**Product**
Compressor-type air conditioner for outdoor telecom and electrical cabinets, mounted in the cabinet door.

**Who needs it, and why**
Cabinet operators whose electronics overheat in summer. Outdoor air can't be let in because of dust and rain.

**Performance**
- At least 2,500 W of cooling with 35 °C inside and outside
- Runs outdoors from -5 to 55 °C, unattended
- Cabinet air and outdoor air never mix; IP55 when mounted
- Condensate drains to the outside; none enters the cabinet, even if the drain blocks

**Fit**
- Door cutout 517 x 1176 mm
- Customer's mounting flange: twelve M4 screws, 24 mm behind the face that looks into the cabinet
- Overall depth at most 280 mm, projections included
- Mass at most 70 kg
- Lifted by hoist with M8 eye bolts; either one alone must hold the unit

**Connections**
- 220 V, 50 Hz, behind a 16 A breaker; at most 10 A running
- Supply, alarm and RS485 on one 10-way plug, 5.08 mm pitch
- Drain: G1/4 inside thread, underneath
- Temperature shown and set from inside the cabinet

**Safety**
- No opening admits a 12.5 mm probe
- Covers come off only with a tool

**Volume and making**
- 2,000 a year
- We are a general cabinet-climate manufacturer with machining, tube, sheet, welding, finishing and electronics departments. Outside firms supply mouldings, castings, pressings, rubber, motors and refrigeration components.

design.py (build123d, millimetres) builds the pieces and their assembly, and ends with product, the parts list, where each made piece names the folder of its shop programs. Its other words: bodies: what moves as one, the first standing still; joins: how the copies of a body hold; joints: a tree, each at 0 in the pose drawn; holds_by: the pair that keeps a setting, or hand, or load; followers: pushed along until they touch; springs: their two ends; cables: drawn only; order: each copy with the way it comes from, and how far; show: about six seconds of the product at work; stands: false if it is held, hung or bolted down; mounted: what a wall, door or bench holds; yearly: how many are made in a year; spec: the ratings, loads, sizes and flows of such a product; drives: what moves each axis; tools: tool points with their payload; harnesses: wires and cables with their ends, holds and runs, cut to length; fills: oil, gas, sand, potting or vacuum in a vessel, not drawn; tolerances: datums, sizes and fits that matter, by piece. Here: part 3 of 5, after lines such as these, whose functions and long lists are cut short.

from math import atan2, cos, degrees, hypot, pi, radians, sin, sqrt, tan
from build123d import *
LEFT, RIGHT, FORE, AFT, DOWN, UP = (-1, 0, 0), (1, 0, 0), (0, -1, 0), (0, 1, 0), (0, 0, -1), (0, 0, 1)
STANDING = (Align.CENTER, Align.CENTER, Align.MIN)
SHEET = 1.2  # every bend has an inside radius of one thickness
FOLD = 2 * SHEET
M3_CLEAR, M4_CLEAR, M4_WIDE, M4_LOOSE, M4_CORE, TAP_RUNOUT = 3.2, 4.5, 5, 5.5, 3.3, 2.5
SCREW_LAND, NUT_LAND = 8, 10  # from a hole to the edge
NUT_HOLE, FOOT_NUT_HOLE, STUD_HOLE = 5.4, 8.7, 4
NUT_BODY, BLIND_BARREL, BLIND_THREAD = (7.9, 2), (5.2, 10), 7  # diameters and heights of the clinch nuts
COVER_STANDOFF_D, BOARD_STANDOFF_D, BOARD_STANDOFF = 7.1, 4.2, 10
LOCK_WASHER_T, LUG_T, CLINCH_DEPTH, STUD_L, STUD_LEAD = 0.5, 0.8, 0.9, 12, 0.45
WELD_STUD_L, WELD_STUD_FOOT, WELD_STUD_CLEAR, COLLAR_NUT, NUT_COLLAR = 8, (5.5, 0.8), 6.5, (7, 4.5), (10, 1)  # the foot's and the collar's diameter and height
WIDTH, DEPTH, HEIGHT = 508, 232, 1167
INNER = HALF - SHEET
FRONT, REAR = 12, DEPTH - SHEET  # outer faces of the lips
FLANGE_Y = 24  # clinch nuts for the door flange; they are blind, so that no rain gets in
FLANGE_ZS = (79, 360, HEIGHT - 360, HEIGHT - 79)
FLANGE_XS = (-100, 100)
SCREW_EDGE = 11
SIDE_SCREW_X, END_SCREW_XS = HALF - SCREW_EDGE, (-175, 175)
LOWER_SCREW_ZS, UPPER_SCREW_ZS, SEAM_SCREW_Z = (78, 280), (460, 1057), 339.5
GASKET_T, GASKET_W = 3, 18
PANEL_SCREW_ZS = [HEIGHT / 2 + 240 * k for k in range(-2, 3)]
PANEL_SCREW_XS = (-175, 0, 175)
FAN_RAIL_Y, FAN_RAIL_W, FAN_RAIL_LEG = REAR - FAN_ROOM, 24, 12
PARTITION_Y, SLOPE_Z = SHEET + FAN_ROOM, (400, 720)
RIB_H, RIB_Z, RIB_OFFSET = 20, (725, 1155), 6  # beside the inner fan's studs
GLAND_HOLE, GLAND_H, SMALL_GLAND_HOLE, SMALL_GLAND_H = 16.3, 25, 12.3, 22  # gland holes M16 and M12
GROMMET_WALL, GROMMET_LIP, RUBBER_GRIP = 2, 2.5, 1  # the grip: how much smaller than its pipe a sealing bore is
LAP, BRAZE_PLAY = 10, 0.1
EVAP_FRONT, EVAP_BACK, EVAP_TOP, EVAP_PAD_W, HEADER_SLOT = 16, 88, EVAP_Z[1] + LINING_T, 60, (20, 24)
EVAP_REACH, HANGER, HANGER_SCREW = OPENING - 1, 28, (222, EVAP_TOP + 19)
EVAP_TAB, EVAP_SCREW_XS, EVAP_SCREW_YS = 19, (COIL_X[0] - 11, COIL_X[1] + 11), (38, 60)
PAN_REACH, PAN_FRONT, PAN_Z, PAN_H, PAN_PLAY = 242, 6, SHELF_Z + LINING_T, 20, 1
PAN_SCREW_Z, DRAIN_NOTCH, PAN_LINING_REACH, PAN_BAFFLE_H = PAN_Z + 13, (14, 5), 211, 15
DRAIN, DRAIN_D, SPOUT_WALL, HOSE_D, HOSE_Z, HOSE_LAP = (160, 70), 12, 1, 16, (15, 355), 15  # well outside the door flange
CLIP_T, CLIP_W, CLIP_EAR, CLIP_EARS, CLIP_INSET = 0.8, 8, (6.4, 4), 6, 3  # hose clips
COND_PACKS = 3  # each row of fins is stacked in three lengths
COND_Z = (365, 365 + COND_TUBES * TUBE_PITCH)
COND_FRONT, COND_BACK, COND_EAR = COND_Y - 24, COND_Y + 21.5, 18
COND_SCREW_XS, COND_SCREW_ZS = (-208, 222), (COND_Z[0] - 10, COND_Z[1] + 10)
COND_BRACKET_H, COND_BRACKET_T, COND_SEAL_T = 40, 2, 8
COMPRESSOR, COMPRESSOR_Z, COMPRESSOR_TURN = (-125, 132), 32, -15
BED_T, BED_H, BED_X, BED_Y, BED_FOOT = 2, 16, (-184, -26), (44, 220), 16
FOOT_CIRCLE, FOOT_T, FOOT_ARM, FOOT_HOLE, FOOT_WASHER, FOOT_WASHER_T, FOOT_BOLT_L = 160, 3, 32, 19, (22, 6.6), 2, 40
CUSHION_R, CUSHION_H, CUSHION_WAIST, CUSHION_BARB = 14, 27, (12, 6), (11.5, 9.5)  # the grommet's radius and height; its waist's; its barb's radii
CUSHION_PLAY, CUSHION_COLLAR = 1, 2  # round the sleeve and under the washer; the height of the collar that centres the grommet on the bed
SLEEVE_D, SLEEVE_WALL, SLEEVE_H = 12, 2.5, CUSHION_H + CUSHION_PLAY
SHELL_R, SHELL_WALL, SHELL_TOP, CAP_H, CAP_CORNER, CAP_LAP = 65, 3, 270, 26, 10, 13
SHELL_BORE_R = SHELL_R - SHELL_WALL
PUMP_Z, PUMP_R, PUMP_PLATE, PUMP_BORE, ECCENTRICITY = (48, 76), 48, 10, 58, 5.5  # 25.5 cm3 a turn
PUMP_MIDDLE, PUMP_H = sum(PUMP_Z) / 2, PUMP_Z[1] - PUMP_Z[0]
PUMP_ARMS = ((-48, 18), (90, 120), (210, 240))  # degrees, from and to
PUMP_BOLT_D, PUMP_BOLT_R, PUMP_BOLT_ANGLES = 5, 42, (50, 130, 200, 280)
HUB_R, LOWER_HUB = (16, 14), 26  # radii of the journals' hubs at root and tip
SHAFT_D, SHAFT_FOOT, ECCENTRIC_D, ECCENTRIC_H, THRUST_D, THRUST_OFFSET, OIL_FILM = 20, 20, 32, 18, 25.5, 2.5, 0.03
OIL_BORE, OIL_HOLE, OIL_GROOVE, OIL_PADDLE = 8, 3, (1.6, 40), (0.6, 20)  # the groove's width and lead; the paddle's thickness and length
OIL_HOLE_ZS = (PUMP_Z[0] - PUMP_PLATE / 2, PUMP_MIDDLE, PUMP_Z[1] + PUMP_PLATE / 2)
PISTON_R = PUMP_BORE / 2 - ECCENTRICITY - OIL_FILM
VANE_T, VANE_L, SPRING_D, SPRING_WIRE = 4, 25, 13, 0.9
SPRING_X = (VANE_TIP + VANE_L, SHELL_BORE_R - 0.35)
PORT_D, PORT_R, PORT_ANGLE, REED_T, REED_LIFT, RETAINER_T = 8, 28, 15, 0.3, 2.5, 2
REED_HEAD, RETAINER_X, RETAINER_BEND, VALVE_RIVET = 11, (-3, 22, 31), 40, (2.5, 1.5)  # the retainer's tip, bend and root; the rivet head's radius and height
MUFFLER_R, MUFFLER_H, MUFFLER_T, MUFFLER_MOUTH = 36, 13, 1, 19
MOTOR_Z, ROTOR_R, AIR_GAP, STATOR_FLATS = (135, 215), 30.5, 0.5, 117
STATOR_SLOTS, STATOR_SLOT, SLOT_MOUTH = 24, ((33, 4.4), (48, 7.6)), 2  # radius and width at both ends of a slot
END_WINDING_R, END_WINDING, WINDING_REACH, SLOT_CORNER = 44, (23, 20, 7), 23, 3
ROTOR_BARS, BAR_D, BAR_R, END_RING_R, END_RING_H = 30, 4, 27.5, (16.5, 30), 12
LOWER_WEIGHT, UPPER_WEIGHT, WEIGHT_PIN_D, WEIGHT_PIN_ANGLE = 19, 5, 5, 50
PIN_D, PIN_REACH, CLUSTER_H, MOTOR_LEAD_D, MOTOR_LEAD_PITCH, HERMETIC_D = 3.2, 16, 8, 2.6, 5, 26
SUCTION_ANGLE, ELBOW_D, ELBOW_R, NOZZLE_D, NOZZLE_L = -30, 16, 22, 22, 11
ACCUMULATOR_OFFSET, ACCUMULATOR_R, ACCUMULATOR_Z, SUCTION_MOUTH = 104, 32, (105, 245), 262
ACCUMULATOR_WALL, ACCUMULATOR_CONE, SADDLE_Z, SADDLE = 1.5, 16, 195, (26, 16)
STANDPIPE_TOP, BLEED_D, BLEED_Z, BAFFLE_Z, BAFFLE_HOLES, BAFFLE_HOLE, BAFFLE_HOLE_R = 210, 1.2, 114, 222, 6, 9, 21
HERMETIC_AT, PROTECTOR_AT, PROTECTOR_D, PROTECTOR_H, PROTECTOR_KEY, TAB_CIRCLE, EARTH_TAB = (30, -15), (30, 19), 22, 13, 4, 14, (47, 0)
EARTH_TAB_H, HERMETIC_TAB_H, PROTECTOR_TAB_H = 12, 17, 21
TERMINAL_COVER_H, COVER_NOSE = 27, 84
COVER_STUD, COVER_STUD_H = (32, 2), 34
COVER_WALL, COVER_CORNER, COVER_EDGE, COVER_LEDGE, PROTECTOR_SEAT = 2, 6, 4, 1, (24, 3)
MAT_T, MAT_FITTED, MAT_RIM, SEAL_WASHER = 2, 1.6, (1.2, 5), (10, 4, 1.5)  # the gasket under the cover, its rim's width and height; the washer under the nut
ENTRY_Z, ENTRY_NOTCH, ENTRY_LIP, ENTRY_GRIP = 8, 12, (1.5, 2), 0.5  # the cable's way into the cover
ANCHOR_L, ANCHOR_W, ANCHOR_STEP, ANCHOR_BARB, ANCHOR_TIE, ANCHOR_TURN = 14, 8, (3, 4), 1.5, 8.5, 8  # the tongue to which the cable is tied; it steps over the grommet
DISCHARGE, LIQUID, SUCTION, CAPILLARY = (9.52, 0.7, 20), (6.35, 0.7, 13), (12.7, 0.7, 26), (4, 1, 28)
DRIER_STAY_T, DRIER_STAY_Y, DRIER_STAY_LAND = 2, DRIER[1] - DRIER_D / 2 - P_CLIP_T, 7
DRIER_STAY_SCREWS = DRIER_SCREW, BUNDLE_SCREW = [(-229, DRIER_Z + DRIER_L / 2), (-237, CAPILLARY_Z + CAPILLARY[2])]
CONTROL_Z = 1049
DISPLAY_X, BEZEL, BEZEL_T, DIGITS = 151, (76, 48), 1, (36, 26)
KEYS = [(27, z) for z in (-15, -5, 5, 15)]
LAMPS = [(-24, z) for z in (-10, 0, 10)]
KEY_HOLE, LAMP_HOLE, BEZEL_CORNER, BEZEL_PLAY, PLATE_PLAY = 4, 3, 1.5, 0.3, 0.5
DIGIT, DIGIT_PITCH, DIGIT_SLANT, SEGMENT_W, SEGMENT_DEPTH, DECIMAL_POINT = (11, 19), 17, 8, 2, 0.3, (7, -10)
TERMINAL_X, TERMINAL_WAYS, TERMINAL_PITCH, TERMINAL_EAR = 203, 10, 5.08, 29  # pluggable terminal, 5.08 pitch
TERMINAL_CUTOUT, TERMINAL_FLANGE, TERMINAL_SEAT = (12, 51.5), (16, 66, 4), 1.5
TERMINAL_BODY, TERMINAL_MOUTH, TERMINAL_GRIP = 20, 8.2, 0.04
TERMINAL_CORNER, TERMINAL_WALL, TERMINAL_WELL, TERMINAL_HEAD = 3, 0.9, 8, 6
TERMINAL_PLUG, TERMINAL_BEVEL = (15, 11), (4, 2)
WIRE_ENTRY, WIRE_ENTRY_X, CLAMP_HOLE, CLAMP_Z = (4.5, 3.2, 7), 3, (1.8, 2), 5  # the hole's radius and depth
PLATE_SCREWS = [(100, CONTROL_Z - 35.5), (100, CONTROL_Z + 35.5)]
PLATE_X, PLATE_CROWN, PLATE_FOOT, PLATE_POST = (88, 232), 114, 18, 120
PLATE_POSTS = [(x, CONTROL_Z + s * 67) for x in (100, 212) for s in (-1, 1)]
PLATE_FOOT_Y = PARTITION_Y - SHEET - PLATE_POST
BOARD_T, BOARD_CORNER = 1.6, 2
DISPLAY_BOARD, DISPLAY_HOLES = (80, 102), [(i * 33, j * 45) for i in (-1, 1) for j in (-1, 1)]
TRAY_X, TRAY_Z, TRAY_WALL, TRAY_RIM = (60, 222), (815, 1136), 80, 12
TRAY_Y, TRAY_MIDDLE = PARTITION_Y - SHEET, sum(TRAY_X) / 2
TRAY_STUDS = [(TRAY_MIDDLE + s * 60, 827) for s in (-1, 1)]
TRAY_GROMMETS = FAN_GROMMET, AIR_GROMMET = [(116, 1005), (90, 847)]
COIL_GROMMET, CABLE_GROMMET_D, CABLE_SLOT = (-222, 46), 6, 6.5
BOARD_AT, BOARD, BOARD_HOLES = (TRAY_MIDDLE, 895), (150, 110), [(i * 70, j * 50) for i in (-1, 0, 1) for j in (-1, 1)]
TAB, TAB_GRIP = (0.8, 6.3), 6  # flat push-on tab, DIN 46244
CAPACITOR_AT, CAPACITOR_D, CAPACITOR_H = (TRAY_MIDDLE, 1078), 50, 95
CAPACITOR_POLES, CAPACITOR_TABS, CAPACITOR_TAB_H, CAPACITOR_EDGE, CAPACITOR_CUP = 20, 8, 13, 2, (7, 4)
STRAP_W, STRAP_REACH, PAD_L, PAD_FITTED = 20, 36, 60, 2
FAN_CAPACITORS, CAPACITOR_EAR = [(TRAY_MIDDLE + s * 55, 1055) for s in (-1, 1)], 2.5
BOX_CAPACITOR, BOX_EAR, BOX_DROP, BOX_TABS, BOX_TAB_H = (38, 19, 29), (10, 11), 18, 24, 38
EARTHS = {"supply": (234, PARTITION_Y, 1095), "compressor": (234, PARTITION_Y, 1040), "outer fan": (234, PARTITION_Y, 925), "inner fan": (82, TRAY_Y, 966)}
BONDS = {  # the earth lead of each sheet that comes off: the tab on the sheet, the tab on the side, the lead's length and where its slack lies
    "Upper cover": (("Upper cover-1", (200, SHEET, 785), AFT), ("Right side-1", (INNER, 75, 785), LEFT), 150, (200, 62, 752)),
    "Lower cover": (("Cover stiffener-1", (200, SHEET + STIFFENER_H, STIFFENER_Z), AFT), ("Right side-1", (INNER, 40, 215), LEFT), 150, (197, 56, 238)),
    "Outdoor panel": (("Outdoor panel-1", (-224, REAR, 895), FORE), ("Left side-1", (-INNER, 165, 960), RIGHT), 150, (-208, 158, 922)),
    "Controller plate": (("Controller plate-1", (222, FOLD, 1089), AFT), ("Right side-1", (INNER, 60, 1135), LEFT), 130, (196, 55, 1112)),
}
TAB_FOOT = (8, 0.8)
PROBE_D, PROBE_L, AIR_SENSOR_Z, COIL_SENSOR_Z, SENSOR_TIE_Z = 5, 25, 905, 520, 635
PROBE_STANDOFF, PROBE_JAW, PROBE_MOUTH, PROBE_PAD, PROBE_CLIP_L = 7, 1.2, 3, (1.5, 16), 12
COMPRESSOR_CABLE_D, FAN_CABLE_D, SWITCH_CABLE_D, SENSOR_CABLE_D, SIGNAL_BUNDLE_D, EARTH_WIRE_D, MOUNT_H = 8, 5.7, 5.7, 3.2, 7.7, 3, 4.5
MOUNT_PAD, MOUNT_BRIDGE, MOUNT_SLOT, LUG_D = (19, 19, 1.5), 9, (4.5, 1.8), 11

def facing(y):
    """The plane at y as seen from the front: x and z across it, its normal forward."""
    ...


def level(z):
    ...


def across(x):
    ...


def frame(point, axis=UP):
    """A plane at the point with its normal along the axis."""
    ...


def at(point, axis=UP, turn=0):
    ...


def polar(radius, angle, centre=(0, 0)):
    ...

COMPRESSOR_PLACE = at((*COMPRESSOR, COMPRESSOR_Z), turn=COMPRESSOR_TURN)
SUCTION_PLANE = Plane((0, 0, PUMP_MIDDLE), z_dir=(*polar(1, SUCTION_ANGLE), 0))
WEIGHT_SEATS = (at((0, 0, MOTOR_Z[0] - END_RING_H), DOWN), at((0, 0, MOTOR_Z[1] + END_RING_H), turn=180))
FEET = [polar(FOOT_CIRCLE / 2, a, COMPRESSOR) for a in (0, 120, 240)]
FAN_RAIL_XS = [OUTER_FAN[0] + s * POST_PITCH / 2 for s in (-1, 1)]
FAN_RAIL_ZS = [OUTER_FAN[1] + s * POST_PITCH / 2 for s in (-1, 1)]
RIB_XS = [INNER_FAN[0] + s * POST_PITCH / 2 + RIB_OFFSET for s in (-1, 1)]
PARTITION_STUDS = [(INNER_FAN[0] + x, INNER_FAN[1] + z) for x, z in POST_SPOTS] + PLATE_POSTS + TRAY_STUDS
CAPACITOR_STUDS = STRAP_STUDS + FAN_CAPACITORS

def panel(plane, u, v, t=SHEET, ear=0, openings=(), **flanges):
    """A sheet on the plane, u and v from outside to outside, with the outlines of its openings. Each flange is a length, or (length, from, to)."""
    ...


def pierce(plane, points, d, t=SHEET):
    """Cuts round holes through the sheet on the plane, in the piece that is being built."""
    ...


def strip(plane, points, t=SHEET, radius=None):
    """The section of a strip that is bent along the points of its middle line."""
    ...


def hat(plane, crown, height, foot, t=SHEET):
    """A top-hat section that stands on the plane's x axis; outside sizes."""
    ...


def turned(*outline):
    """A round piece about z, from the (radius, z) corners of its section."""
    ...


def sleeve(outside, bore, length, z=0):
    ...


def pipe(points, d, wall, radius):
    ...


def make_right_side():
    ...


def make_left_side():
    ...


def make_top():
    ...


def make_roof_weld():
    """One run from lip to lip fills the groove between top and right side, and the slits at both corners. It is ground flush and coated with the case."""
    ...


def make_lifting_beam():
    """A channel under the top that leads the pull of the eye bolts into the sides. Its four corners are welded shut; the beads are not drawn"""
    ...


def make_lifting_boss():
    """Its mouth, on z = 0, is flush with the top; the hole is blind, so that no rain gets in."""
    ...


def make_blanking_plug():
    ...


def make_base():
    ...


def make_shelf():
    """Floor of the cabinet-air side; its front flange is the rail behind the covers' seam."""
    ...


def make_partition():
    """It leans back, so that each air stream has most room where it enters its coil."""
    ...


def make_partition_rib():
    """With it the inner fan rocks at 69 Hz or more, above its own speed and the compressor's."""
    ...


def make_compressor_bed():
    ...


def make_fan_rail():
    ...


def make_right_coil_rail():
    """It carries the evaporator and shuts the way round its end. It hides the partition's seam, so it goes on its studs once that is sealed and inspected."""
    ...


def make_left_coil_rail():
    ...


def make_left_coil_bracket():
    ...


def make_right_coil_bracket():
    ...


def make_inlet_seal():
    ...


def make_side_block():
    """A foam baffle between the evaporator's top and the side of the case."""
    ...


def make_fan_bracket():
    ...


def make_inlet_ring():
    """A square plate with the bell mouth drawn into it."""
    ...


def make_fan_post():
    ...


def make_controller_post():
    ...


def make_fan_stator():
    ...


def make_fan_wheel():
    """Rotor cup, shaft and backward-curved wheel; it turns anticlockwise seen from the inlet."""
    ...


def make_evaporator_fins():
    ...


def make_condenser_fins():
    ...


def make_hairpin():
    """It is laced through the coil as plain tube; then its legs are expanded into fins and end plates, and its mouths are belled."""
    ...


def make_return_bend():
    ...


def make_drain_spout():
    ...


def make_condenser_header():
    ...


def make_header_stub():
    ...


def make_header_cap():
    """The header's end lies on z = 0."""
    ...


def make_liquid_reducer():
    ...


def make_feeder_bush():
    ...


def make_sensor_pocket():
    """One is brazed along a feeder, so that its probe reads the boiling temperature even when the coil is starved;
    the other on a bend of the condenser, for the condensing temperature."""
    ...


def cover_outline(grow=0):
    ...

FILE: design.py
def make_accumulator():
    """Drawn on +x of the compressor's axis. The baffle turns liquid aside, the standpipe passes vapour only, and oil returns by the bleed hole."""
    (low, high), r, wall, mouth = ACCUMULATOR_Z, ACCUMULATOR_R, ACCUMULATOR_WALL, (SUCTION[0] + BRAZE_PLAY) / 2
    inside = [(ELBOW_D / 2 - 0.5, low), (r - wall, low + ACCUMULATOR_CONE), (r - wall, high - ACCUMULATOR_CONE), (mouth, high), (mouth, SUCTION_MOUTH)]
    with BuildPart() as part:
        with BuildSketch(level(SADDLE_Z)):
            with Locations((ACCUMULATOR_OFFSET, 0)):
                Circle(r + 1)
                Rectangle(ACCUMULATOR_OFFSET, SADDLE[0], align=(Align.MAX, Align.CENTER))
                Circle(r - 1, mode=Mode.SUBTRACT)
            Circle(SHELL_R, mode=Mode.SUBTRACT)
        extrude(amount=SADDLE[1])  # strap and saddle
        with Locations((ACCUMULATOR_OFFSET, 0)):
            add(turned(*[(x + wall, z) for x, z in inside], *reversed(inside)))
        with BuildSketch(level(BAFFLE_Z)), Locations((ACCUMULATOR_OFFSET, 0)):
            Circle(r - 1)
            with PolarLocations(BAFFLE_HOLE_R, BAFFLE_HOLES):
                Circle(BAFFLE_HOLE / 2, mode=Mode.SUBTRACT)
        extrude(amount=1)
        add(pipe([(PUMP_R, 0, PUMP_MIDDLE), (ACCUMULATOR_OFFSET, 0, PUMP_MIDDLE), (ACCUMULATOR_OFFSET, 0, STANDPIPE_TOP)], ELBOW_D, 1, ELBOW_R))
        pierce(Plane.XZ, [(ACCUMULATOR_OFFSET, BLEED_Z)], BLEED_D, ELBOW_D / 2 + 1)
    return part.part


def bolt_holes():
    return [polar(PUMP_BOLT_R, a) for a in PUMP_BOLT_ANGLES]


def make_compressor_cylinder():
    """Its three arms are plug-welded to the shell."""
    with BuildPart() as part:
        with BuildSketch(level(PUMP_Z[0])):
            for a, b in PUMP_ARMS:
                Polygon((0, 0), polar(2 * SHELL_R, a), polar(2 * SHELL_R, b), align=None)
            Circle(PUMP_R)
            Circle(SHELL_BORE_R, mode=Mode.INTERSECT)
            Circle(PUMP_BORE / 2, mode=Mode.SUBTRACT)
            Rectangle(PUMP_BORE / 2 + VANE_L + 2, VANE_T + 2 * OIL_FILM, align=(Align.MIN, Align.CENTER), mode=Mode.SUBTRACT)
        extrude(amount=PUMP_H)
        pierce(level(PUMP_Z[0]), bolt_holes(), PUMP_BOLT_D, PUMP_H)
        pierce(across(SPRING_X[0] - 3), [(0, PUMP_MIDDLE)], SPRING_D + 1, SHELL_R)
        pierce(SUCTION_PLANE, [(0, 0)], ELBOW_D - 2, SHELL_R)
        pierce(SUCTION_PLANE.offset(PUMP_R), [(0, 0)], ELBOW_D, SHELL_R)
    return part.part


def pump_bearing(hub):
    """An end plate of the cylinder on z = 0, with its journal above."""
    bore = SHAFT_D / 2 + OIL_FILM
    with BuildPart() as part:
        add(turned((bore, 0), (PUMP_R, 0), (PUMP_R, PUMP_PLATE), (HUB_R[0], PUMP_PLATE), (HUB_R[1], hub), (bore, hub)))
        pierce(level(0), bolt_holes(), PUMP_BOLT_D, PUMP_PLATE)
    return part.part


def make_main_bearing():
    with BuildPart() as part:
        add(pump_bearing(MOTOR_Z[0] - PUMP_Z[1] - 2))
        pierce(level(0), [polar(PORT_R, PORT_ANGLE)], PORT_D, PUMP_PLATE)
    return part.part


def make_lower_bearing():
    with BuildPart() as part:
        mirror(pump_bearing(LOWER_HUB), about=Plane.XY)
    return part.part


def make_pump_bolt():
    return hex_bolt(PUMP_BOLT_D, PUMP_H + 2 * PUMP_PLATE + 2 * MUFFLER_T, 8, 3.5)


def make_discharge_valve():
    """The reed lies over the port at the origin; its root is on +x."""
    with BuildPart() as part:
        with BuildSketch():
            Circle(REED_HEAD / 2)
            with Locations((PORT_R / 2, 0)):
                SlotCenterToCenter(PORT_R, PORT_D)
        extrude(amount=REED_T)
    return part.part


def make_valve_retainer():
    root = REED_T + RETAINER_T / 2
    with BuildPart() as part:
        extrude(strip(Plane.XZ, list(zip(RETAINER_X, (root + REED_LIFT, root, root))), RETAINER_T, RETAINER_BEND), amount=PORT_D / 2, both=True)
        with Locations((RETAINER_X[-1] - PORT_D / 2, 0, REED_T + RETAINER_T)):
            Cylinder(*VALVE_RIVET, align=STANDING)
    return part.part


def make_muffler():
    with BuildPart() as part:
        revolve(strip(Plane.XZ, [(MUFFLER_R, 0), (MUFFLER_R, MUFFLER_H), (MUFFLER_MOUTH, MUFFLER_H)], MUFFLER_T, 4), axis=Axis.Z)
        add(sleeve(2 * PUMP_R, 2 * MUFFLER_R - MUFFLER_T, MUFFLER_T))
        pierce(level(0), bolt_holes(), PUMP_BOLT_D, MUFFLER_T)
    return part.part


def make_crankshaft():
    """Oil rises through its bore to the eccentric and both journals, and a groove screws it up the long one; gas leaves the bore at the top."""
    width, lead = OIL_GROOVE
    with BuildLine() as groove:
        Helix(lead, lead, SHAFT_D / 2, center=(0, 0, OIL_HOLE_ZS[-1]))
    path = groove.edge().rotate(Axis.Z, 90)
    with BuildPart() as part:
        with Locations((0, 0, SHAFT_FOOT)):
            Cylinder(SHAFT_D / 2, MOTOR_Z[1] - SHAFT_FOOT, align=STANDING)
        with BuildSketch(Plane(path @ 0, z_dir=path % 0)):
            Circle(width / 2)
        sweep(path=path, is_frenet=True, mode=Mode.SUBTRACT)
        with Locations((-THRUST_OFFSET, 0, PUMP_MIDDLE)):
            Cylinder(THRUST_D / 2, PUMP_H - 2 * OIL_FILM)
        with Locations((-ECCENTRICITY, 0, PUMP_MIDDLE)):
            Cylinder(ECCENTRIC_D / 2, ECCENTRIC_H)
        Cylinder(OIL_BORE / 2, MOTOR_Z[0], align=STANDING, mode=Mode.SUBTRACT)
        Cylinder(OIL_HOLE / 2, MOTOR_Z[1], align=STANDING, mode=Mode.SUBTRACT)
        pierce(facing(ECCENTRIC_D), [(0, z) for z in OIL_HOLE_ZS], OIL_HOLE, ECCENTRIC_D)
    return part.part


def make_oil_paddle():
    """A strip across the foot of the shaft's bore; it spins the oil up."""
    t, length = OIL_PADDLE
    with BuildPart() as part:
        with BuildSketch():
            Circle(OIL_BORE / 2)
            Rectangle(t, 2 * OIL_BORE, mode=Mode.INTERSECT)
        extrude(amount=length)
    return part.part


def make_rolling_piston():
    return sleeve(2 * PISTON_R, ECCENTRIC_D + 2 * OIL_FILM, PUMP_H - 2 * OIL_FILM)


def make_vane():
    with BuildPart() as part:
        Box(VANE_L, VANE_T, PUMP_H - 2 * OIL_FILM, align=(Align.MIN, Align.CENTER, Align.CENTER))
        fillet(part.edges().filter_by(Axis.Z).group_by(Axis.X)[0], VANE_T / 2 - 0.1)
    return part.part


def make_vane_spring():
    return sleeve(SPRING_D, SPRING_D - 2 * SPRING_WIRE, SPRING_X[1] - SPRING_X[0])


def make_compressor_rotor():
    """The laminated core, shrunk on the shaft."""
    with BuildPart() as part:
        with BuildSketch(level(MOTOR_Z[0])):
            Circle(ROTOR_R)
            Circle(SHAFT_D / 2, mode=Mode.SUBTRACT)
            with PolarLocations(BAR_R, ROTOR_BARS):
                Circle(BAR_D / 2, mode=Mode.SUBTRACT)
        extrude(amount=MOTOR_Z[1] - MOTOR_Z[0])
    return part.part


def weight_pins():
    return [polar(sum(END_RING_R) / 2, s * WEIGHT_PIN_ANGLE) for s in (-1, 1)]


def make_rotor_cage():
    """Bars and end rings are cast into the core in one shot, with the pins that are riveted over the balance weights."""
    with BuildPart() as part:
        with BuildSketch(level(MOTOR_Z[0])), PolarLocations(BAR_R, ROTOR_BARS):
            Circle(BAR_D / 2)
        extrude(amount=MOTOR_Z[1] - MOTOR_Z[0])
        for seat, weight in zip(WEIGHT_SEATS, (LOWER_WEIGHT, UPPER_WEIGHT)):
            with Locations(seat):
                add(sleeve(2 * END_RING_R[1], 2 * END_RING_R[0], END_RING_H, -END_RING_H))
                with Locations(*[(*pin, weight) for pin in weight_pins()]):
                    Cylinder(WEIGHT_PIN_D / 2, weight, align=(Align.CENTER, Align.CENTER, Align.MAX))
                    Cylinder(0.75 * WEIGHT_PIN_D, 0.3 * WEIGHT_PIN_D, align=STANDING)
    return part.part


def balance_weight(height):
    """Half a ring, on +x. The lower lies opposite the eccentric and the upper on its side, so that force and couple both cancel."""
    with BuildPart() as part:
        with BuildSketch():
            Circle(END_RING_R[1])
            Circle(END_RING_R[0], mode=Mode.SUBTRACT)
            Rectangle(ROTOR_R, 2 * ROTOR_R, align=(Align.MAX, Align.CENTER), mode=Mode.SUBTRACT)
        extrude(amount=height)
        pierce(level(0), weight_pins(), WEIGHT_PIN_D, height)
    return part.part


def make_lower_balance_weight():
    return balance_weight(LOWER_WEIGHT)


def make_upper_balance_weight():
    return balance_weight(UPPER_WEIGHT)


def stator_slots():
    with BuildSketch() as slot:
        Polygon(*[(r, -w / 2) for r, w in STATOR_SLOT], *[(r, w / 2) for r, w in reversed(STATOR_SLOT)], align=None)
        fillet(slot.vertices().group_by(Axis.X)[-1], SLOT_CORNER)
    with BuildSketch() as slots, PolarLocations(0, STATOR_SLOTS, 180 / STATOR_SLOTS):
        add(slot.sketch)
    return slots.sketch


def make_compressor_stator():
    """The laminated core, shrunk into the shell. Gas rises and oil runs back past its four flats."""
    with BuildPart() as part:
        with BuildSketch(level(MOTOR_Z[0])):
            Circle(SHELL_BORE_R)
            Rectangle(STATOR_FLATS, STATOR_FLATS, mode=Mode.INTERSECT)
            Circle(ROTOR_R + AIR_GAP, mode=Mode.SUBTRACT)
            add(stator_slots(), mode=Mode.SUBTRACT)
            with PolarLocations(STATOR_SLOT[0][0], STATOR_SLOTS, 180 / STATOR_SLOTS):
                Rectangle(3 * SLOT_MOUTH, SLOT_MOUTH, mode=Mode.SUBTRACT)
        extrude(amount=MOTOR_Z[1] - MOTOR_Z[0])
    return part.part


def make_stator_winding():
    """Main and auxiliary winding, laced into one head at each end."""
    heads = (MOTOR_Z[0] - WINDING_REACH + END_WINDING[1] / 2, MOTOR_Z[1] + WINDING_REACH - END_WINDING[1] / 2)
    with BuildPart() as part:
        with BuildSketch(level(heads[0])):
            add(stator_slots())
        extrude(amount=heads[1] - heads[0])
        with BuildSketch(Plane.XZ), Locations(*[(END_WINDING_R, z) for z in heads]):
            RectangleRounded(*END_WINDING)
        revolve(axis=Axis.Z)
    return part.part


def make_cluster_block():
    """It is pushed on the terminal's pins from below; its three leads run into the upper winding head."""
    z = SHELL_TOP - PIN_REACH + CLUSTER_H / 2
    with BuildPart() as part:
        with Locations((*HERMETIC_AT, z)):
            Cylinder(TAB_CIRCLE / 2 + PIN_D, CLUSTER_H)
        for x in (HERMETIC_AT[0] + k * MOTOR_LEAD_PITCH for k in (-1, 0, 1)):
            y = sqrt(END_WINDING_R**2 - x**2)
            with BuildLine() as path:
                FilletPolyline((x, HERMETIC_AT[1], z), (x, y, z), (x, y, MOTOR_Z[1] + WINDING_REACH), radius=4 * MOTOR_LEAD_D)
            with BuildSketch(facing(HERMETIC_AT[1])), Locations((x, z)):
                Circle(MOTOR_LEAD_D / 2)
            sweep(path=path.wire())
        with Locations((*HERMETIC_AT, z)), PolarLocations(TAB_CIRCLE / 2, 3, 60):
            Cylinder(PIN_D / 2, CLUSTER_H, mode=Mode.SUBTRACT)
    return part.part


def make_compressor_terminal():
    """Three glass-sealed pins, common, run and start, in a body that is welded into the cap from inside."""
    r, skirt = HERMETIC_D / 2, -SHELL_WALL - 1.5
    with BuildPart() as part:
        add(turned((0, skirt), (r + 2, skirt), (r + 2, -SHELL_WALL), (r, -SHELL_WALL), (r, 5), (0, 5)))
        for angle, turn in ((180, 0), (60, 90), (-60, 90)):
            with Locations(polar(TAB_CIRCLE / 2, angle)):
                Box(*TAB, HERMETIC_TAB_H, rotation=(0, 0, turn), align=STANDING)
                Cylinder(PIN_D / 2, PIN_REACH, align=(Align.CENTER, Align.CENTER, Align.MAX))
    return part.part


def make_overload_protector():
    with BuildPart() as part:
        Cylinder(PROTECTOR_D / 2, PROTECTOR_H, align=STANDING)
        Box(PROTECTOR_SEAT[0] + 1, PROTECTOR_KEY, PROTECTOR_SEAT[1], align=STANDING)
        for angle, turn in ((180, 0), (0, 90)):
            with Locations(polar(TAB_CIRCLE / 2, angle)):
                Box(*TAB, PROTECTOR_TAB_H, rotation=(0, 0, turn), align=STANDING)
    return part.part


def entry_arch(width, start, length):
    """An arch round the cable that stands on the terminal gasket, from x = start outward."""
    with BuildPart() as part:
        with BuildSketch(across(start)), Locations((0, ENTRY_Z)):
            Circle(width / 2)
            Rectangle(width, ENTRY_Z, align=(Align.CENTER, Align.MAX))
        extrude(amount=length)
        split(bisect_by=level(MAT_FITTED))
    return part.part


def make_terminal_cover():
    """The tongue on its nose is the cord anchor, so that the grommet has only to seal. It leads the cable away from the fan's rail."""
    step, rise = ANCHOR_STEP
    tongue = [(-COVER_WALL / 2, rise), (step, rise), (step, 0), (ANCHOR_L, 0), (ANCHOR_L, COVER_WALL + ANCHOR_BARB), (ANCHOR_L - ANCHOR_BARB, COVER_WALL + ANCHOR_BARB),
              (ANCHOR_L - ANCHOR_BARB, COVER_WALL), (2 * step, COVER_WALL), (2 * step, rise + step), (-COVER_WALL / 2, rise + step)]
    with BuildPart() as part:
        with BuildSketch(level(MAT_FITTED)):
            add(cover_outline())
        extrude(amount=TERMINAL_COVER_H - MAT_FITTED)
        fillet(part.edges().group_by(Axis.Z)[-1], COVER_EDGE)
        offset(amount=-COVER_WALL, openings=part.faces().sort_by(Axis.Z)[0])
        with Locations((*PROTECTOR_AT, PROTECTOR_H)):
            Cylinder(COVER_WALL, TERMINAL_COVER_H - PROTECTOR_H - COVER_WALL / 2, align=STANDING)  # holds the protector down
        pierce(level(0), [COVER_STUD], M4_CLEAR, TERMINAL_COVER_H)
        add(entry_arch(ENTRY_NOTCH, COVER_NOSE - 2 * COVER_WALL, 2 * COVER_WALL), mode=Mode.SUBTRACT)
        with BuildSketch(Plane((COVER_NOSE, 0, ENTRY_Z + COMPRESSOR_CABLE_D / 2), RIGHT, FORE).rotated((0, 0, ANCHOR_TURN))):
            Polygon(*tongue, align=None)
        extrude(amount=ANCHOR_W / 2, both=True)
    return part.part


def make_terminal_gasket():
    """A mat that fits round terminal and protector. The cover's skirt squeezes it by a fifth, and its rim stands up inside the skirt."""
    with BuildPart() as part:
        with BuildSketch():
            add(cover_outline(-COVER_WALL))
            add(cover_outline(-COVER_WALL - MAT_RIM[0]), mode=Mode.SUBTRACT)
            with Locations((COVER_NOSE, 0)):
                Rectangle(2 * (COVER_WALL + ENTRY_LIP[1]), COVER_NOSE, mode=Mode.SUBTRACT)
        extrude(amount=MAT_RIM[1])
        with BuildSketch():
            add(cover_outline(COVER_LEDGE))
            with Locations(EARTH_TAB):
                Rectangle(*TAB, mode=Mode.SUBTRACT)
            with Locations(PROTECTOR_AT):
                Rectangle(PROTECTOR_SEAT[0] + 2, PROTECTOR_KEY, mode=Mode.SUBTRACT)
        extrude(amount=MAT_T)
        for spot, d in ((HERMETIC_AT, HERMETIC_D - RUBBER_GRIP), (PROTECTOR_AT, PROTECTOR_SEAT[0]), (COVER_STUD, STUD_HOLE)):
            pierce(level(0), [spot], d, MAT_T)
    return part.part


def make_terminal_grommet():
    """It is slit to go round the cable; the cover's notch squeezes it shut, so that it seals and grips."""
    (brim, lip), wall = ENTRY_LIP, COVER_NOSE - COVER_WALL
    with BuildPart() as part:
        add(entry_arch(ENTRY_NOTCH + ENTRY_GRIP, wall, COVER_WALL))
        add([entry_arch(ENTRY_NOTCH + 2 * brim, x, lip) for x in (wall - lip, COVER_NOSE)])
        pierce(across(wall - lip), [(0, ENTRY_Z)], COMPRESSOR_CABLE_D - ENTRY_GRIP, COVER_WALL + 2 * lip)
    return part.part


def make_foot_grommet():
    """Only the collar at its foot touches the sleeve, so the compressor floats on the rubber; sleeve and washer catch it in transport."""
    seat, collar, bore, (waist, height) = COMPRESSOR_Z - BED_H, SLEEVE_D / 2, SLEEVE_D / 2 + CUSHION_PLAY, CUSHION_WAIST
    return turned((bore, CUSHION_COLLAR), (collar, CUSHION_COLLAR), (collar, 0), (CUSHION_R, 0), (CUSHION_R, (seat - height) / 2), (waist, seat / 2), (CUSHION_R, (seat + height) / 2), (CUSHION_R, seat),
                  (FOOT_HOLE / 2, seat), (FOOT_HOLE / 2, seat + FOOT_T), (CUSHION_BARB[0], seat + FOOT_T), (CUSHION_BARB[1], CUSHION_H), (bore, CUSHION_H))


def make_foot_sleeve():
    return sleeve(SLEEVE_D, SLEEVE_D - 2 * SLEEVE_WALL, SLEEVE_H)

# ======================================================================== Electrics


def make_control_tray():
    """Its tall left wall keeps the fan's blast off the board; the leads of fan and sensor slip through its slots, plugs and all, and then get their split grommets."""
    with BuildPart() as part:
        add(panel(facing(PARTITION_Y), TRAY_X, TRAY_Z, left=TRAY_WALL, right=TRAY_RIM))
        pierce(facing(PARTITION_Y), PLATE_POSTS + TRAY_STUDS, M4_WIDE)
        pierce(facing(PARTITION_Y), CAPACITOR_STUDS + [(x, z) for x, y, z in EARTHS.values() if y == TRAY_Y], STUD_HOLE)
        pierce(facing(PARTITION_Y), [(BOARD_AT[0] + x, BOARD_AT[1] + z) for x, z in BOARD_HOLES], BOARD_STANDOFF_D)
        pierce(across(TRAY_X[0]), TRAY_GROMMETS, CABLE_GROMMET_D + 2 * GROMMET_WALL)
        with BuildSketch(across(TRAY_X[0])), Locations(*TRAY_GROMMETS):
            Rectangle(TRAY_WALL, CABLE_SLOT, align=(Align.MAX, Align.CENTER))
        extrude(amount=SHEET, mode=Mode.SUBTRACT)
    return part.part


def make_controller_plate():
    with BuildPart() as part:
        extrude(hat(Plane((sum(PLATE_X) / 2, PLATE_FOOT_Y, CONTROL_Z), UP, RIGHT), PLATE_CROWN, PLATE_FOOT_Y - SHEET, PLATE_FOOT), amount=(PLATE_X[1] - PLATE_X[0]) / 2, both=True)
        pierce(facing(PLATE_FOOT_Y), PLATE_POSTS, M4_WIDE)
        pierce(facing(FOLD), PLATE_SCREWS, NUT_HOLE)
        pierce(facing(FOLD), [(DISPLAY_X + x, CONTROL_Z + z) for x, z in DISPLAY_HOLES], BOARD_STANDOFF_D)
        pierce(facing(FOLD), [(DISPLAY_X + x, CONTROL_Z + z) for x, z in KEYS + LAMPS], KEY_HOLE + PLATE_PLAY)
        pierce(facing(FOLD), [(TERMINAL_X, CONTROL_Z + s * TERMINAL_EAR) for s in (-1, 1)], M3_CLEAR)
        with BuildSketch(facing(FOLD)):
            with Locations((DISPLAY_X, CONTROL_Z)):
                Rectangle(*[size + 2 * PLATE_PLAY for size in DIGITS])
            with Locations((TERMINAL_X, CONTROL_Z)):
                Rectangle(*TERMINAL_CUTOUT)
        extrude(amount=SHEET, mode=Mode.SUBTRACT)
    return part.part


def make_display_bezel():
    with BuildPart() as part:
        with BuildSketch():
            RectangleRounded(*BEZEL, BEZEL_CORNER)
            Rectangle(*[size + 2 * BEZEL_PLAY for size in DIGITS], mode=Mode.SUBTRACT)
        extrude(amount=BEZEL_T)
        pierce(level(0), KEYS, KEY_HOLE, BEZEL_T)
        pierce(level(0), LAMPS, LAMP_HOLE, BEZEL_T)
    return part.part


def make_led_display():
    """Two slanted seven-segment digits; it stands on the board and reaches the bezel's face."""
    height, (wide, high), lean = BOARD_STANDOFF + BEZEL_T, DIGIT, tan(radians(DIGIT_SLANT))
    with BuildPart() as part:
        Box(*DIGITS, height, align=STANDING)
        with BuildSketch(level(height)), GridLocations(DIGIT_PITCH, 0, 2, 1):
            with Locations(*[(lean * y, y) for y in (-high / 2, 0, high / 2)]):
                SlotOverall(wide - SEGMENT_W, SEGMENT_W)
            with Locations(*[(x + lean * y, y) for x in (-wide / 2, wide / 2) for y in (-high / 4, high / 4)]):
                SlotOverall(high / 2 - SEGMENT_W / 2, SEGMENT_W, rotation=90 - DIGIT_SLANT)
            with Locations(DECIMAL_POINT):
                Circle(SEGMENT_W / 2)
        extrude(amount=-SEGMENT_DEPTH, mode=Mode.SUBTRACT)
    return part.part


def board(size, holes):
    with BuildPart() as part:
        with BuildSketch():
            RectangleRounded(*size, BOARD_CORNER)
        extrude(amount=BOARD_T)
        pierce(level(0), holes, M3_CLEAR, BOARD_T)
    return part.part


def make_control_board():
    return board(BOARD, BOARD_HOLES)


def make_display_board():
    return board(DISPLAY_BOARD, DISPLAY_HOLES)


def make_terminal_socket():
    """Through-panel socket: the plate's face is z = 0. Wires enter screw clamps in its back; their screws look right."""
    length = TERMINAL_WAYS * TERMINAL_PITCH
    with BuildPart() as part:
        with BuildSketch():
            RectangleRounded(*TERMINAL_FLANGE[:2], TERMINAL_CORNER)
        extrude(amount=TERMINAL_FLANGE[2])
        with Locations((0, 0, -TERMINAL_BODY)):
            Box(TERMINAL_CUTOUT[0] - PLATE_PLAY, length, TERMINAL_BODY, align=STANDING)
            with GridLocations(0, TERMINAL_PITCH, 1, TERMINAL_WAYS):
                Box(*WIRE_ENTRY, align=STANDING, mode=Mode.SUBTRACT)
        with Locations(frame(((TERMINAL_CUTOUT[0] - PLATE_PLAY) / 2, 0, CLAMP_Z - TERMINAL_BODY), RIGHT)), GridLocations(TERMINAL_PITCH, 0, TERMINAL_WAYS, 1):
            Hole(*CLAMP_HOLE)
        with Locations((0, 0, TERMINAL_FLANGE[2])):
            Box(TERMINAL_MOUTH, length - 2 * TERMINAL_WALL, 2 * TERMINAL_WELL, mode=Mode.SUBTRACT)
            with GridLocations(0, 2 * TERMINAL_EAR, 1, 2):
                CounterBoreHole(M3_CLEAR / 2, TERMINAL_HEAD / 2, TERMINAL_FLANGE[2] - TERMINAL_SEAT)
    return part.part


def make_terminal_plug():
    """Wires enter its face; the clamp screws look left."""
    length, half, height = TERMINAL_WAYS * TERMINAL_PITCH, TERMINAL_PLUG[0] / 2, TERMINAL_PLUG[1]
    with BuildPart() as part:
        with BuildSketch(Plane.XZ):
            Polygon((-half, 0), (half, 0), (half, height), (TERMINAL_BEVEL[0] - half, height), (-half, height - TERMINAL_BEVEL[1]), align=None)
        extrude(amount=length / 2, both=True)
        with Locations((0, 0, -TERMINAL_WELL / 2)):
            Box(TERMINAL_MOUTH + TERMINAL_GRIP, length - 2 * TERMINAL_WALL, TERMINAL_WELL)
        with Locations((WIRE_ENTRY_X, 0, height - WIRE_ENTRY[2])), GridLocations(0, TERMINAL_PITCH, 1, TERMINAL_WAYS):
            Box(*WIRE_ENTRY, align=STANDING, mode=Mode.SUBTRACT)
        with Locations(frame((-half, 0, CLAMP_Z), LEFT)), GridLocations(TERMINAL_PITCH, 0, TERMINAL_WAYS, 1):
            Hole(*CLAMP_HOLE)
    return part.part


def make_run_capacitor():
    """Its tabs point up z."""
    with BuildPart() as part:
        Cylinder(CAPACITOR_D / 2, CAPACITOR_H)
        fillet(part.edges().filter_by(GeomType.CIRCLE), CAPACITOR_EDGE)
        with Locations((0, 0, CAPACITOR_H / 2)), GridLocations(CAPACITOR_POLES, 0, 2, 1):
            Cylinder(*CAPACITOR_CUP, align=STANDING)
            with GridLocations(CAPACITOR_TABS, 0, 2, 1):
                Box(*TAB, CAPACITOR_TAB_H, align=STANDING)
    return part.part


def make_capacitor_strap():
    """The tray is z = 0; the can lies along y and is pressed into its pad."""
    r = CAPACITOR_D / 2
    with BuildPart() as part:
        with BuildSketch(Plane.XZ), Locations((0, r + PAD_FITTED)):
            Circle(r + SHEET)
            Circle(r, mode=Mode.SUBTRACT)
            Rectangle(4 * r, 2 * r, align=(Align.CENTER, Align.MAX), mode=Mode.SUBTRACT)
        extrude(amount=STRAP_W / 2, both=True)
        for s in (-1, 1):
            leg = s * (r + SHEET / 2)
            extrude(strip(Plane.XZ, [(leg, r + PAD_FITTED), (leg, SHEET / 2), (s * (STRAP_REACH + SCREW_LAND), SHEET / 2)]), amount=STRAP_W / 2, both=True)
        pierce(level(0), [(s * STRAP_REACH, 0) for s in (-1, 1)], M4_WIDE)
    return part.part


def make_capacitor_pad():
    return panel(Plane.XY, (-STRAP_W / 2, STRAP_W / 2), (-PAD_L / 2, PAD_L / 2), GASKET_T)


def make_fan_capacitor():
    """It hangs under its ear, tabs forward."""
    with BuildPart() as part:
        with BuildSketch(), Locations((0, -BOX_EAR[0] / 2)):
            SlotCenterToCenter(*BOX_EAR, rotation=90)
        extrude(amount=CAPACITOR_EAR)
        with Locations((0, -BOX_DROP)):
            Box(*BOX_CAPACITOR, align=STANDING)
            with GridLocations(BOX_TABS, 0, 2, 1):
                Box(*TAB, BOX_TAB_H, align=STANDING)
        pierce(level(0), [(0, 0)], M4_CLEAR, CAPACITOR_EAR)
    return part.part


def make_temperature_sensor():
    with BuildPart() as part:
        Cylinder(PROBE_D / 2, PROBE_L)
        fillet(part.edges().sort_by(Axis.Z)[0], 2)
    return part.part


def make_air_sensor_clip():
    """The probe lies along z; the adhesive pad is at +x."""
    with BuildPart() as part:
        with BuildSketch():
            Circle(PROBE_D / 2 + PROBE_JAW)
            Rectangle(PROBE_STANDOFF, PROBE_MOUTH, align=(Align.MIN, Align.CENTER))
            with Locations((PROBE_STANDOFF, 0)):
                Rectangle(*PROBE_PAD, align=(Align.MAX, Align.CENTER))
            Circle(PROBE_D / 2, mode=Mode.SUBTRACT)
            Rectangle(PROBE_D, PROBE_MOUTH, align=(Align.MAX, Align.CENTER), mode=Mode.SUBTRACT)
        extrude(amount=PROBE_CLIP_L / 2, both=True)
    return part.part


# ======================================================================== Standard parts


def pan_screw(d, length, head, height):
    shank = [(0, -length), (0.39 * d, -length), (d / 2, 0.12 * d - length)]
    with BuildPart() as part:
        with BuildSketch(Plane.XZ):
            with BuildLine():
                Polyline((0.3 * head, height), (0, height), *shank, (d / 2, 0), (head / 2, 0), (head / 2, 0.42 * height))
                TangentArc((head / 2, 0.42 * height), (0.3 * head, height), tangent=(0, 1))
            make_face()
        revolve(axis=Axis.Z)
        with Locations((0, 0, height)), PolarLocations(0, 2, angular_range=180):
            Box(d, d / 4, height, mode=Mode.SUBTRACT)
    return part.part


def hex_bolt(d, length, flats, height):
    with BuildPart() as part:
        with BuildSketch():
            RegularPolygon(flats / 2, 6, major_radius=False)
        extrude(amount=height)
        Cylinder(d / 2, length, align=(Align.CENTER, Align.CENTER, Align.MAX))
    return part.part


def hex_nut(d, flats, height):
    with BuildPart() as part:
        with BuildSketch():
            RegularPolygon(flats / 2, 6, major_radius=False)
            Circle(d / 2, mode=Mode.SUBTRACT)
        extrude(amount=height)
    return part.part


def clinch_nut(d, shank, body, height):
    return turned((d / 2, -CLINCH_DEPTH), (shank / 2, -CLINCH_DEPTH), (shank / 2, 0), (body / 2, 0), (body / 2, height), (d / 2, height))


def make_flange_nut():
    (d, height), (_, seat) = BLIND_BARREL, NUT_BODY
    with BuildPart() as part:
        add(clinch_nut(STUD_HOLE, NUT_HOLE, *NUT_BODY))
        add(turned((STUD_HOLE / 2, seat), (d / 2, seat), (d / 2, height), (0, height), (0, BLIND_THREAD + 2), (STUD_HOLE / 2, BLIND_THREAD + 1)))
    return part.part


def make_stud():
    r = STUD_HOLE / 2
    return turned((0, 0), (r, 0), (r, STUD_L - STUD_LEAD), (r - STUD_LEAD, STUD_L), (0, STUD_L))


def make_rail_stud():
    """It is welded on by capacitor discharge, which leaves the side whole and unmarked."""
    r, (foot, seat) = STUD_HOLE / 2, WELD_STUD_FOOT
    return turned((0, 0), (foot / 2, 0), (foot / 2, seat), (r, seat), (r, WELD_STUD_L - STUD_LEAD), (r - STUD_LEAD, WELD_STUD_L), (0, WELD_STUD_L))


def make_rail_nut():
    """The teeth under its collar lock it and earth the rail; they are not drawn"""
    with BuildPart() as part:
        add(hex_nut(STUD_HOLE, *COLLAR_NUT))
        add(sleeve(NUT_COLLAR[0], STUD_HOLE, NUT_COLLAR[1]))
    return part.part


def gland(thread, flats, cap, height, cable):
    """Its cap is screwed down on the cable."""
    neck = thread / 2 - 0.4
    with BuildPart() as part:
        add(turned((cable / 2, -8), (thread / 2, -8), (thread / 2, 0), (neck, 0), (neck, 5.5), (cap / 2, 5.5), (cap / 2, height - 6), (neck, height), (cable / 2, height)))
        add(hex_nut(cable, flats, 3.5))
    return part.part


def grommet(d, grip=0):
    """For a pipe or cable of diameter d; the sheet lies on z = 0."""
    r, groove, rim = (d - grip) / 2, d / 2 + GROMMET_WALL, d / 2 + GROMMET_WALL + 1.5
    return turned((r, -GROMMET_LIP), (groove, -GROMMET_LIP), (rim, 0), (groove, 0), (groove, SHEET), (rim + 0.5, SHEET), (rim + 0.5, SHEET + GROMMET_LIP), (r, SHEET + GROMMET_LIP))


def make_earth_tab():
    """Its foot is stud-welded to the sheet."""
    with BuildPart() as part:
        Cylinder(TAB_FOOT[0] / 2, TAB_FOOT[1], align=STANDING)
        Box(*TAB, EARTH_TAB_H, align=STANDING)
    return part.part


def make_hose_clip():
    with BuildPart() as part:
        add(sleeve(HOSE_D + 2 * CLIP_T, HOSE_D, CLIP_W))
        with Locations((0, (CLIP_T / 2 - HOSE_D - CLIP_EAR[0]) / 2, CLIP_W / 2)), GridLocations(CLIP_EARS, 0, 2, 1):
            Box(CLIP_T, *CLIP_EAR)
    return part.part


def make_tie_mount():
    with BuildPart() as part:
        Box(*MOUNT_PAD, align=STANDING)
        Box(MOUNT_BRIDGE, MOUNT_BRIDGE, MOUNT_H, align=STANDING)
        with Locations((0, 0, MOUNT_PAD[2])), PolarLocations(0, 2, angular_range=180):
            Box(MOUNT_PAD[0], *MOUNT_SLOT, align=STANDING, mode=Mode.SUBTRACT)
    return part.part


def make_tie_lug():
    """It is stud-welded to the sheet; the cable lies along x, and its tie goes through the slot."""
    with BuildPart() as part:
        Cylinder(LUG_D / 2, MOUNT_H, align=STANDING)
        with Locations((0, 0, MOUNT_PAD[2])):
            Box(MOUNT_SLOT[0], 2 * LUG_D, MOUNT_SLOT[1], align=STANDING, mode=Mode.SUBTRACT)
    return part.part


# Parts that are pressed into sheet: the copy that takes each, and its place.
SIDES = (("Left side-1", -1), ("Right side-1", 1))
ENDS = (("Base-1", SCREW_EDGE), ("Top-1", HEIGHT - SCREW_EDGE))
EVAP_PLATES = ("Left evaporator plate-1", "Right evaporator plate-1")
COND_PLATES = ("Left condenser plate-1", "Right condenser plate-1")
PRESSED = {
    "Cover standoff": [
        *[(side, at((s * SIDE_SCREW_X, FRONT + SHEET, z), FORE)) for side, s in SIDES for z in LOWER_SCREW_ZS + UPPER_SCREW_ZS],
        *[(host, at((x, FRONT + SHEET, z), FORE)) for host, z in (*ENDS, ("Shelf-1", SEAM_SCREW_Z)) for x in END_SCREW_XS],
    ],
    "Clinch nut": [
        *[(side, at((s * SIDE_SCREW_X, REAR - SHEET, z), FORE)) for side, s in SIDES for z in PANEL_SCREW_ZS],
        *[(host, at((x, REAR - SHEET, z), FORE)) for host, z in ENDS for x in PANEL_SCREW_XS],
        *[(f"{hand} coil rail-1", at((s * HANGER_SCREW[0], EVAP_BACK + SHEET, HANGER_SCREW[1]), AFT)) for hand, s in (("Left", -1), ("Right", 1))],
        *[(f"{hand} coil bracket-{k}", at((x, COND_FRONT - COND_BRACKET_T, z), FORE)) for hand, x in zip(("Left", "Right"), COND_SCREW_XS) for k, z in enumerate(COND_SCREW_ZS, 1)],
        *[(plate, at((x, y, EVAP_TOP - SHEET), DOWN)) for plate, x in zip(EVAP_PLATES, EVAP_SCREW_XS) for y in EVAP_SCREW_YS],
        *[(plate, at((x, PAN_FRONT + FOLD, PAN_SCREW_Z), AFT)) for plate, x in zip(EVAP_PLATES, EVAP_SCREW_XS)],
        *[("Controller plate-1", at((x, FOLD, z), AFT)) for x, z in PLATE_SCREWS],
        *[("Drier stay-1", at((x, DRIER_STAY_Y - DRIER_STAY_T, z), FORE)) for x, z in DRIER_STAY_SCREWS],
    ],
    "Flange nut": [
        *[(side, at((s * INNER, FLANGE_Y, z), (-s, 0, 0))) for side, s in SIDES for z in FLANGE_ZS],
        *[(host, at((x, FLANGE_Y, z), way)) for host, z, way in (("Base-1", SHEET, UP), ("Top-1", HEIGHT - SHEET, DOWN)) for x in FLANGE_XS],
    ],
    "Foot nut": [("Compressor bed-1", at((*foot, BED_H - BED_T), DOWN)) for foot in FEET],
    "Stud": [
        *[("Partition-1", at((x, PARTITION_Y + SHEET, z), FORE)) for x, z in PARTITION_STUDS],
        *[(f"Fan rail-{k}", at((x, FAN_RAIL_Y - SHEET, z), AFT)) for k, x in enumerate(FAN_RAIL_XS, 1) for z in FAN_RAIL_ZS],
        *[("Control tray-1", at((x, PARTITION_Y, z), FORE)) for x, z in CAPACITOR_STUDS],
    ],
    "Earth stud": [("Partition-1" if y == PARTITION_Y else "Control tray-1", at((x, y + SHEET, z), FORE)) for x, y, z in EARTHS.values()],
    "Board standoff": [
        *[("Control tray-1", at((BOARD_AT[0] + x, PARTITION_Y, BOARD_AT[1] + z), FORE)) for x, z in BOARD_HOLES],
        *[("Controller plate-1", at((DISPLAY_X + x, SHEET, CONTROL_Z + z), AFT)) for x, z in DISPLAY_HOLES],
    ],
}
EARTH_TABS = [tab for bond in BONDS.values() for tab in bond[:2]]
BOARD_Y, DISPLAY_BOARD_Y = PARTITION_Y - BOARD_STANDOFF, SHEET + BOARD_STANDOFF
VALVE_PLACE = COMPRESSOR_PLACE * at((*polar(PORT_R, PORT_ANGLE), PUMP_Z[1] + PUMP_PLATE), turn=PORT_ANGLE + 120)

if __name__ == "__main__":
    screw, small_screw, terminal_nut, earth_tab = pan_screw(4, 8, 8, 3.1), pan_screw(3, 8, 5.6, 2.4), hex_nut(3, 5.5, 4), make_earth_tab()
    cover_standoff, board_standoff, stud = sleeve(COVER_STANDOFF_D, 4, FRONT), sleeve(BOARD_STANDOFF_D, 3, BOARD_STANDOFF), make_stud()
    sheet_nut, foot_nut, nut, lock_washer = clinch_nut(4, NUT_HOLE, *NUT_BODY), clinch_nut(6, FOOT_NUT_HOLE, 11, 4), hex_nut(4, 7, 3.2), sleeve(8, 4.3, LOCK_WASHER_T)
    foot_bolt, foot_washer, foot_grommet, foot_sleeve = hex_bolt(6, FOOT_BOLT_L, 10, 4), sleeve(*FOOT_WASHER, FOOT_WASHER_T), make_foot_grommet(), make_foot_sleeve()
    small_gland, small_gland_nut, tie_mount, hose_clip, side_block = gland(12, 15, 16.7, SMALL_GLAND_H, FAN_CABLE_D), hex_nut(12, 17, 5), make_tie_mount(), make_hose_clip(), make_side_block()
    fan_rail, left_bracket, right_bracket = make_fan_rail(), make_left_coil_bracket(), make_right_coil_bracket()
    fan_bracket, fan_stator, fan_wheel, fan_post = make_fan_bracket(), make_fan_stator(), make_fan_wheel(), make_fan_post()
    inlet_ring, inlet_seal, cable_grommet = make_inlet_ring(), make_inlet_seal(), grommet(CABLE_GROMMET_D)
    lifting_beam, lifting_boss, blanking_plug = make_lifting_beam(), make_lifting_boss(), make_blanking_plug()
    evaporator_fins, condenser_fins, hairpin, return_bend = make_evaporator_fins(), make_condenser_fins(), make_hairpin(), make_return_bend()
    condenser_header, header_stub, header_cap, feeder_bush = make_condenser_header(), make_header_stub(), make_header_cap(), make_feeder_bush()
    pump_bolt, controller_post, fan_capacitor, sensor = make_pump_bolt(), make_controller_post(), make_fan_capacitor(), make_temperature_sensor()
    partition_rib, flange_nut, tie_lug, fan_screw = make_partition_rib(), make_flange_nut(), make_tie_lug(), pan_screw(4, 10, 8, 3.1)
    drain_spout, liquid_reducer, sensor_pocket = make_drain_spout(), make_liquid_reducer(), make_sensor_pocket()
    roof_weld, rail_stud, rail_nut = make_roof_weld(), make_rail_stud(), make_rail_nut()
    pack = (COND_Z[1] - COND_Z[0]) / COND_PACKS

    assembly = Compound(children=[
        Location() * make_base(),  # Base-1
        Location() * make_left_side(),  # Left side-1
        Location() * make_right_side(),  # Right side-1
        Location() * make_top(),  # Top-1
        Location() * roof_weld,  # Roof weld-1
        at((0, FRONT + REAR, 0), turn=180) * roof_weld,  # Roof weld-2
        Location() * make_shelf(),  # Shelf-1
        Location() * make_partition(),  # Partition-1
        *[at((x, PARTITION_Y + SHEET, RIB_Z[1]), AFT) * partition_rib for x in RIB_XS],  # Partition rib
        Location() * make_compressor_bed(),  # Compressor bed-1
        *[at((x, FAN_RAIL_Y, 0)) * fan_rail for x in FAN_RAIL_XS],  # Fan rail
        Location() * make_left_coil_rail(),  # Left coil rail-1
        Location() * make_right_coil_rail(),  # Right coil rail-1
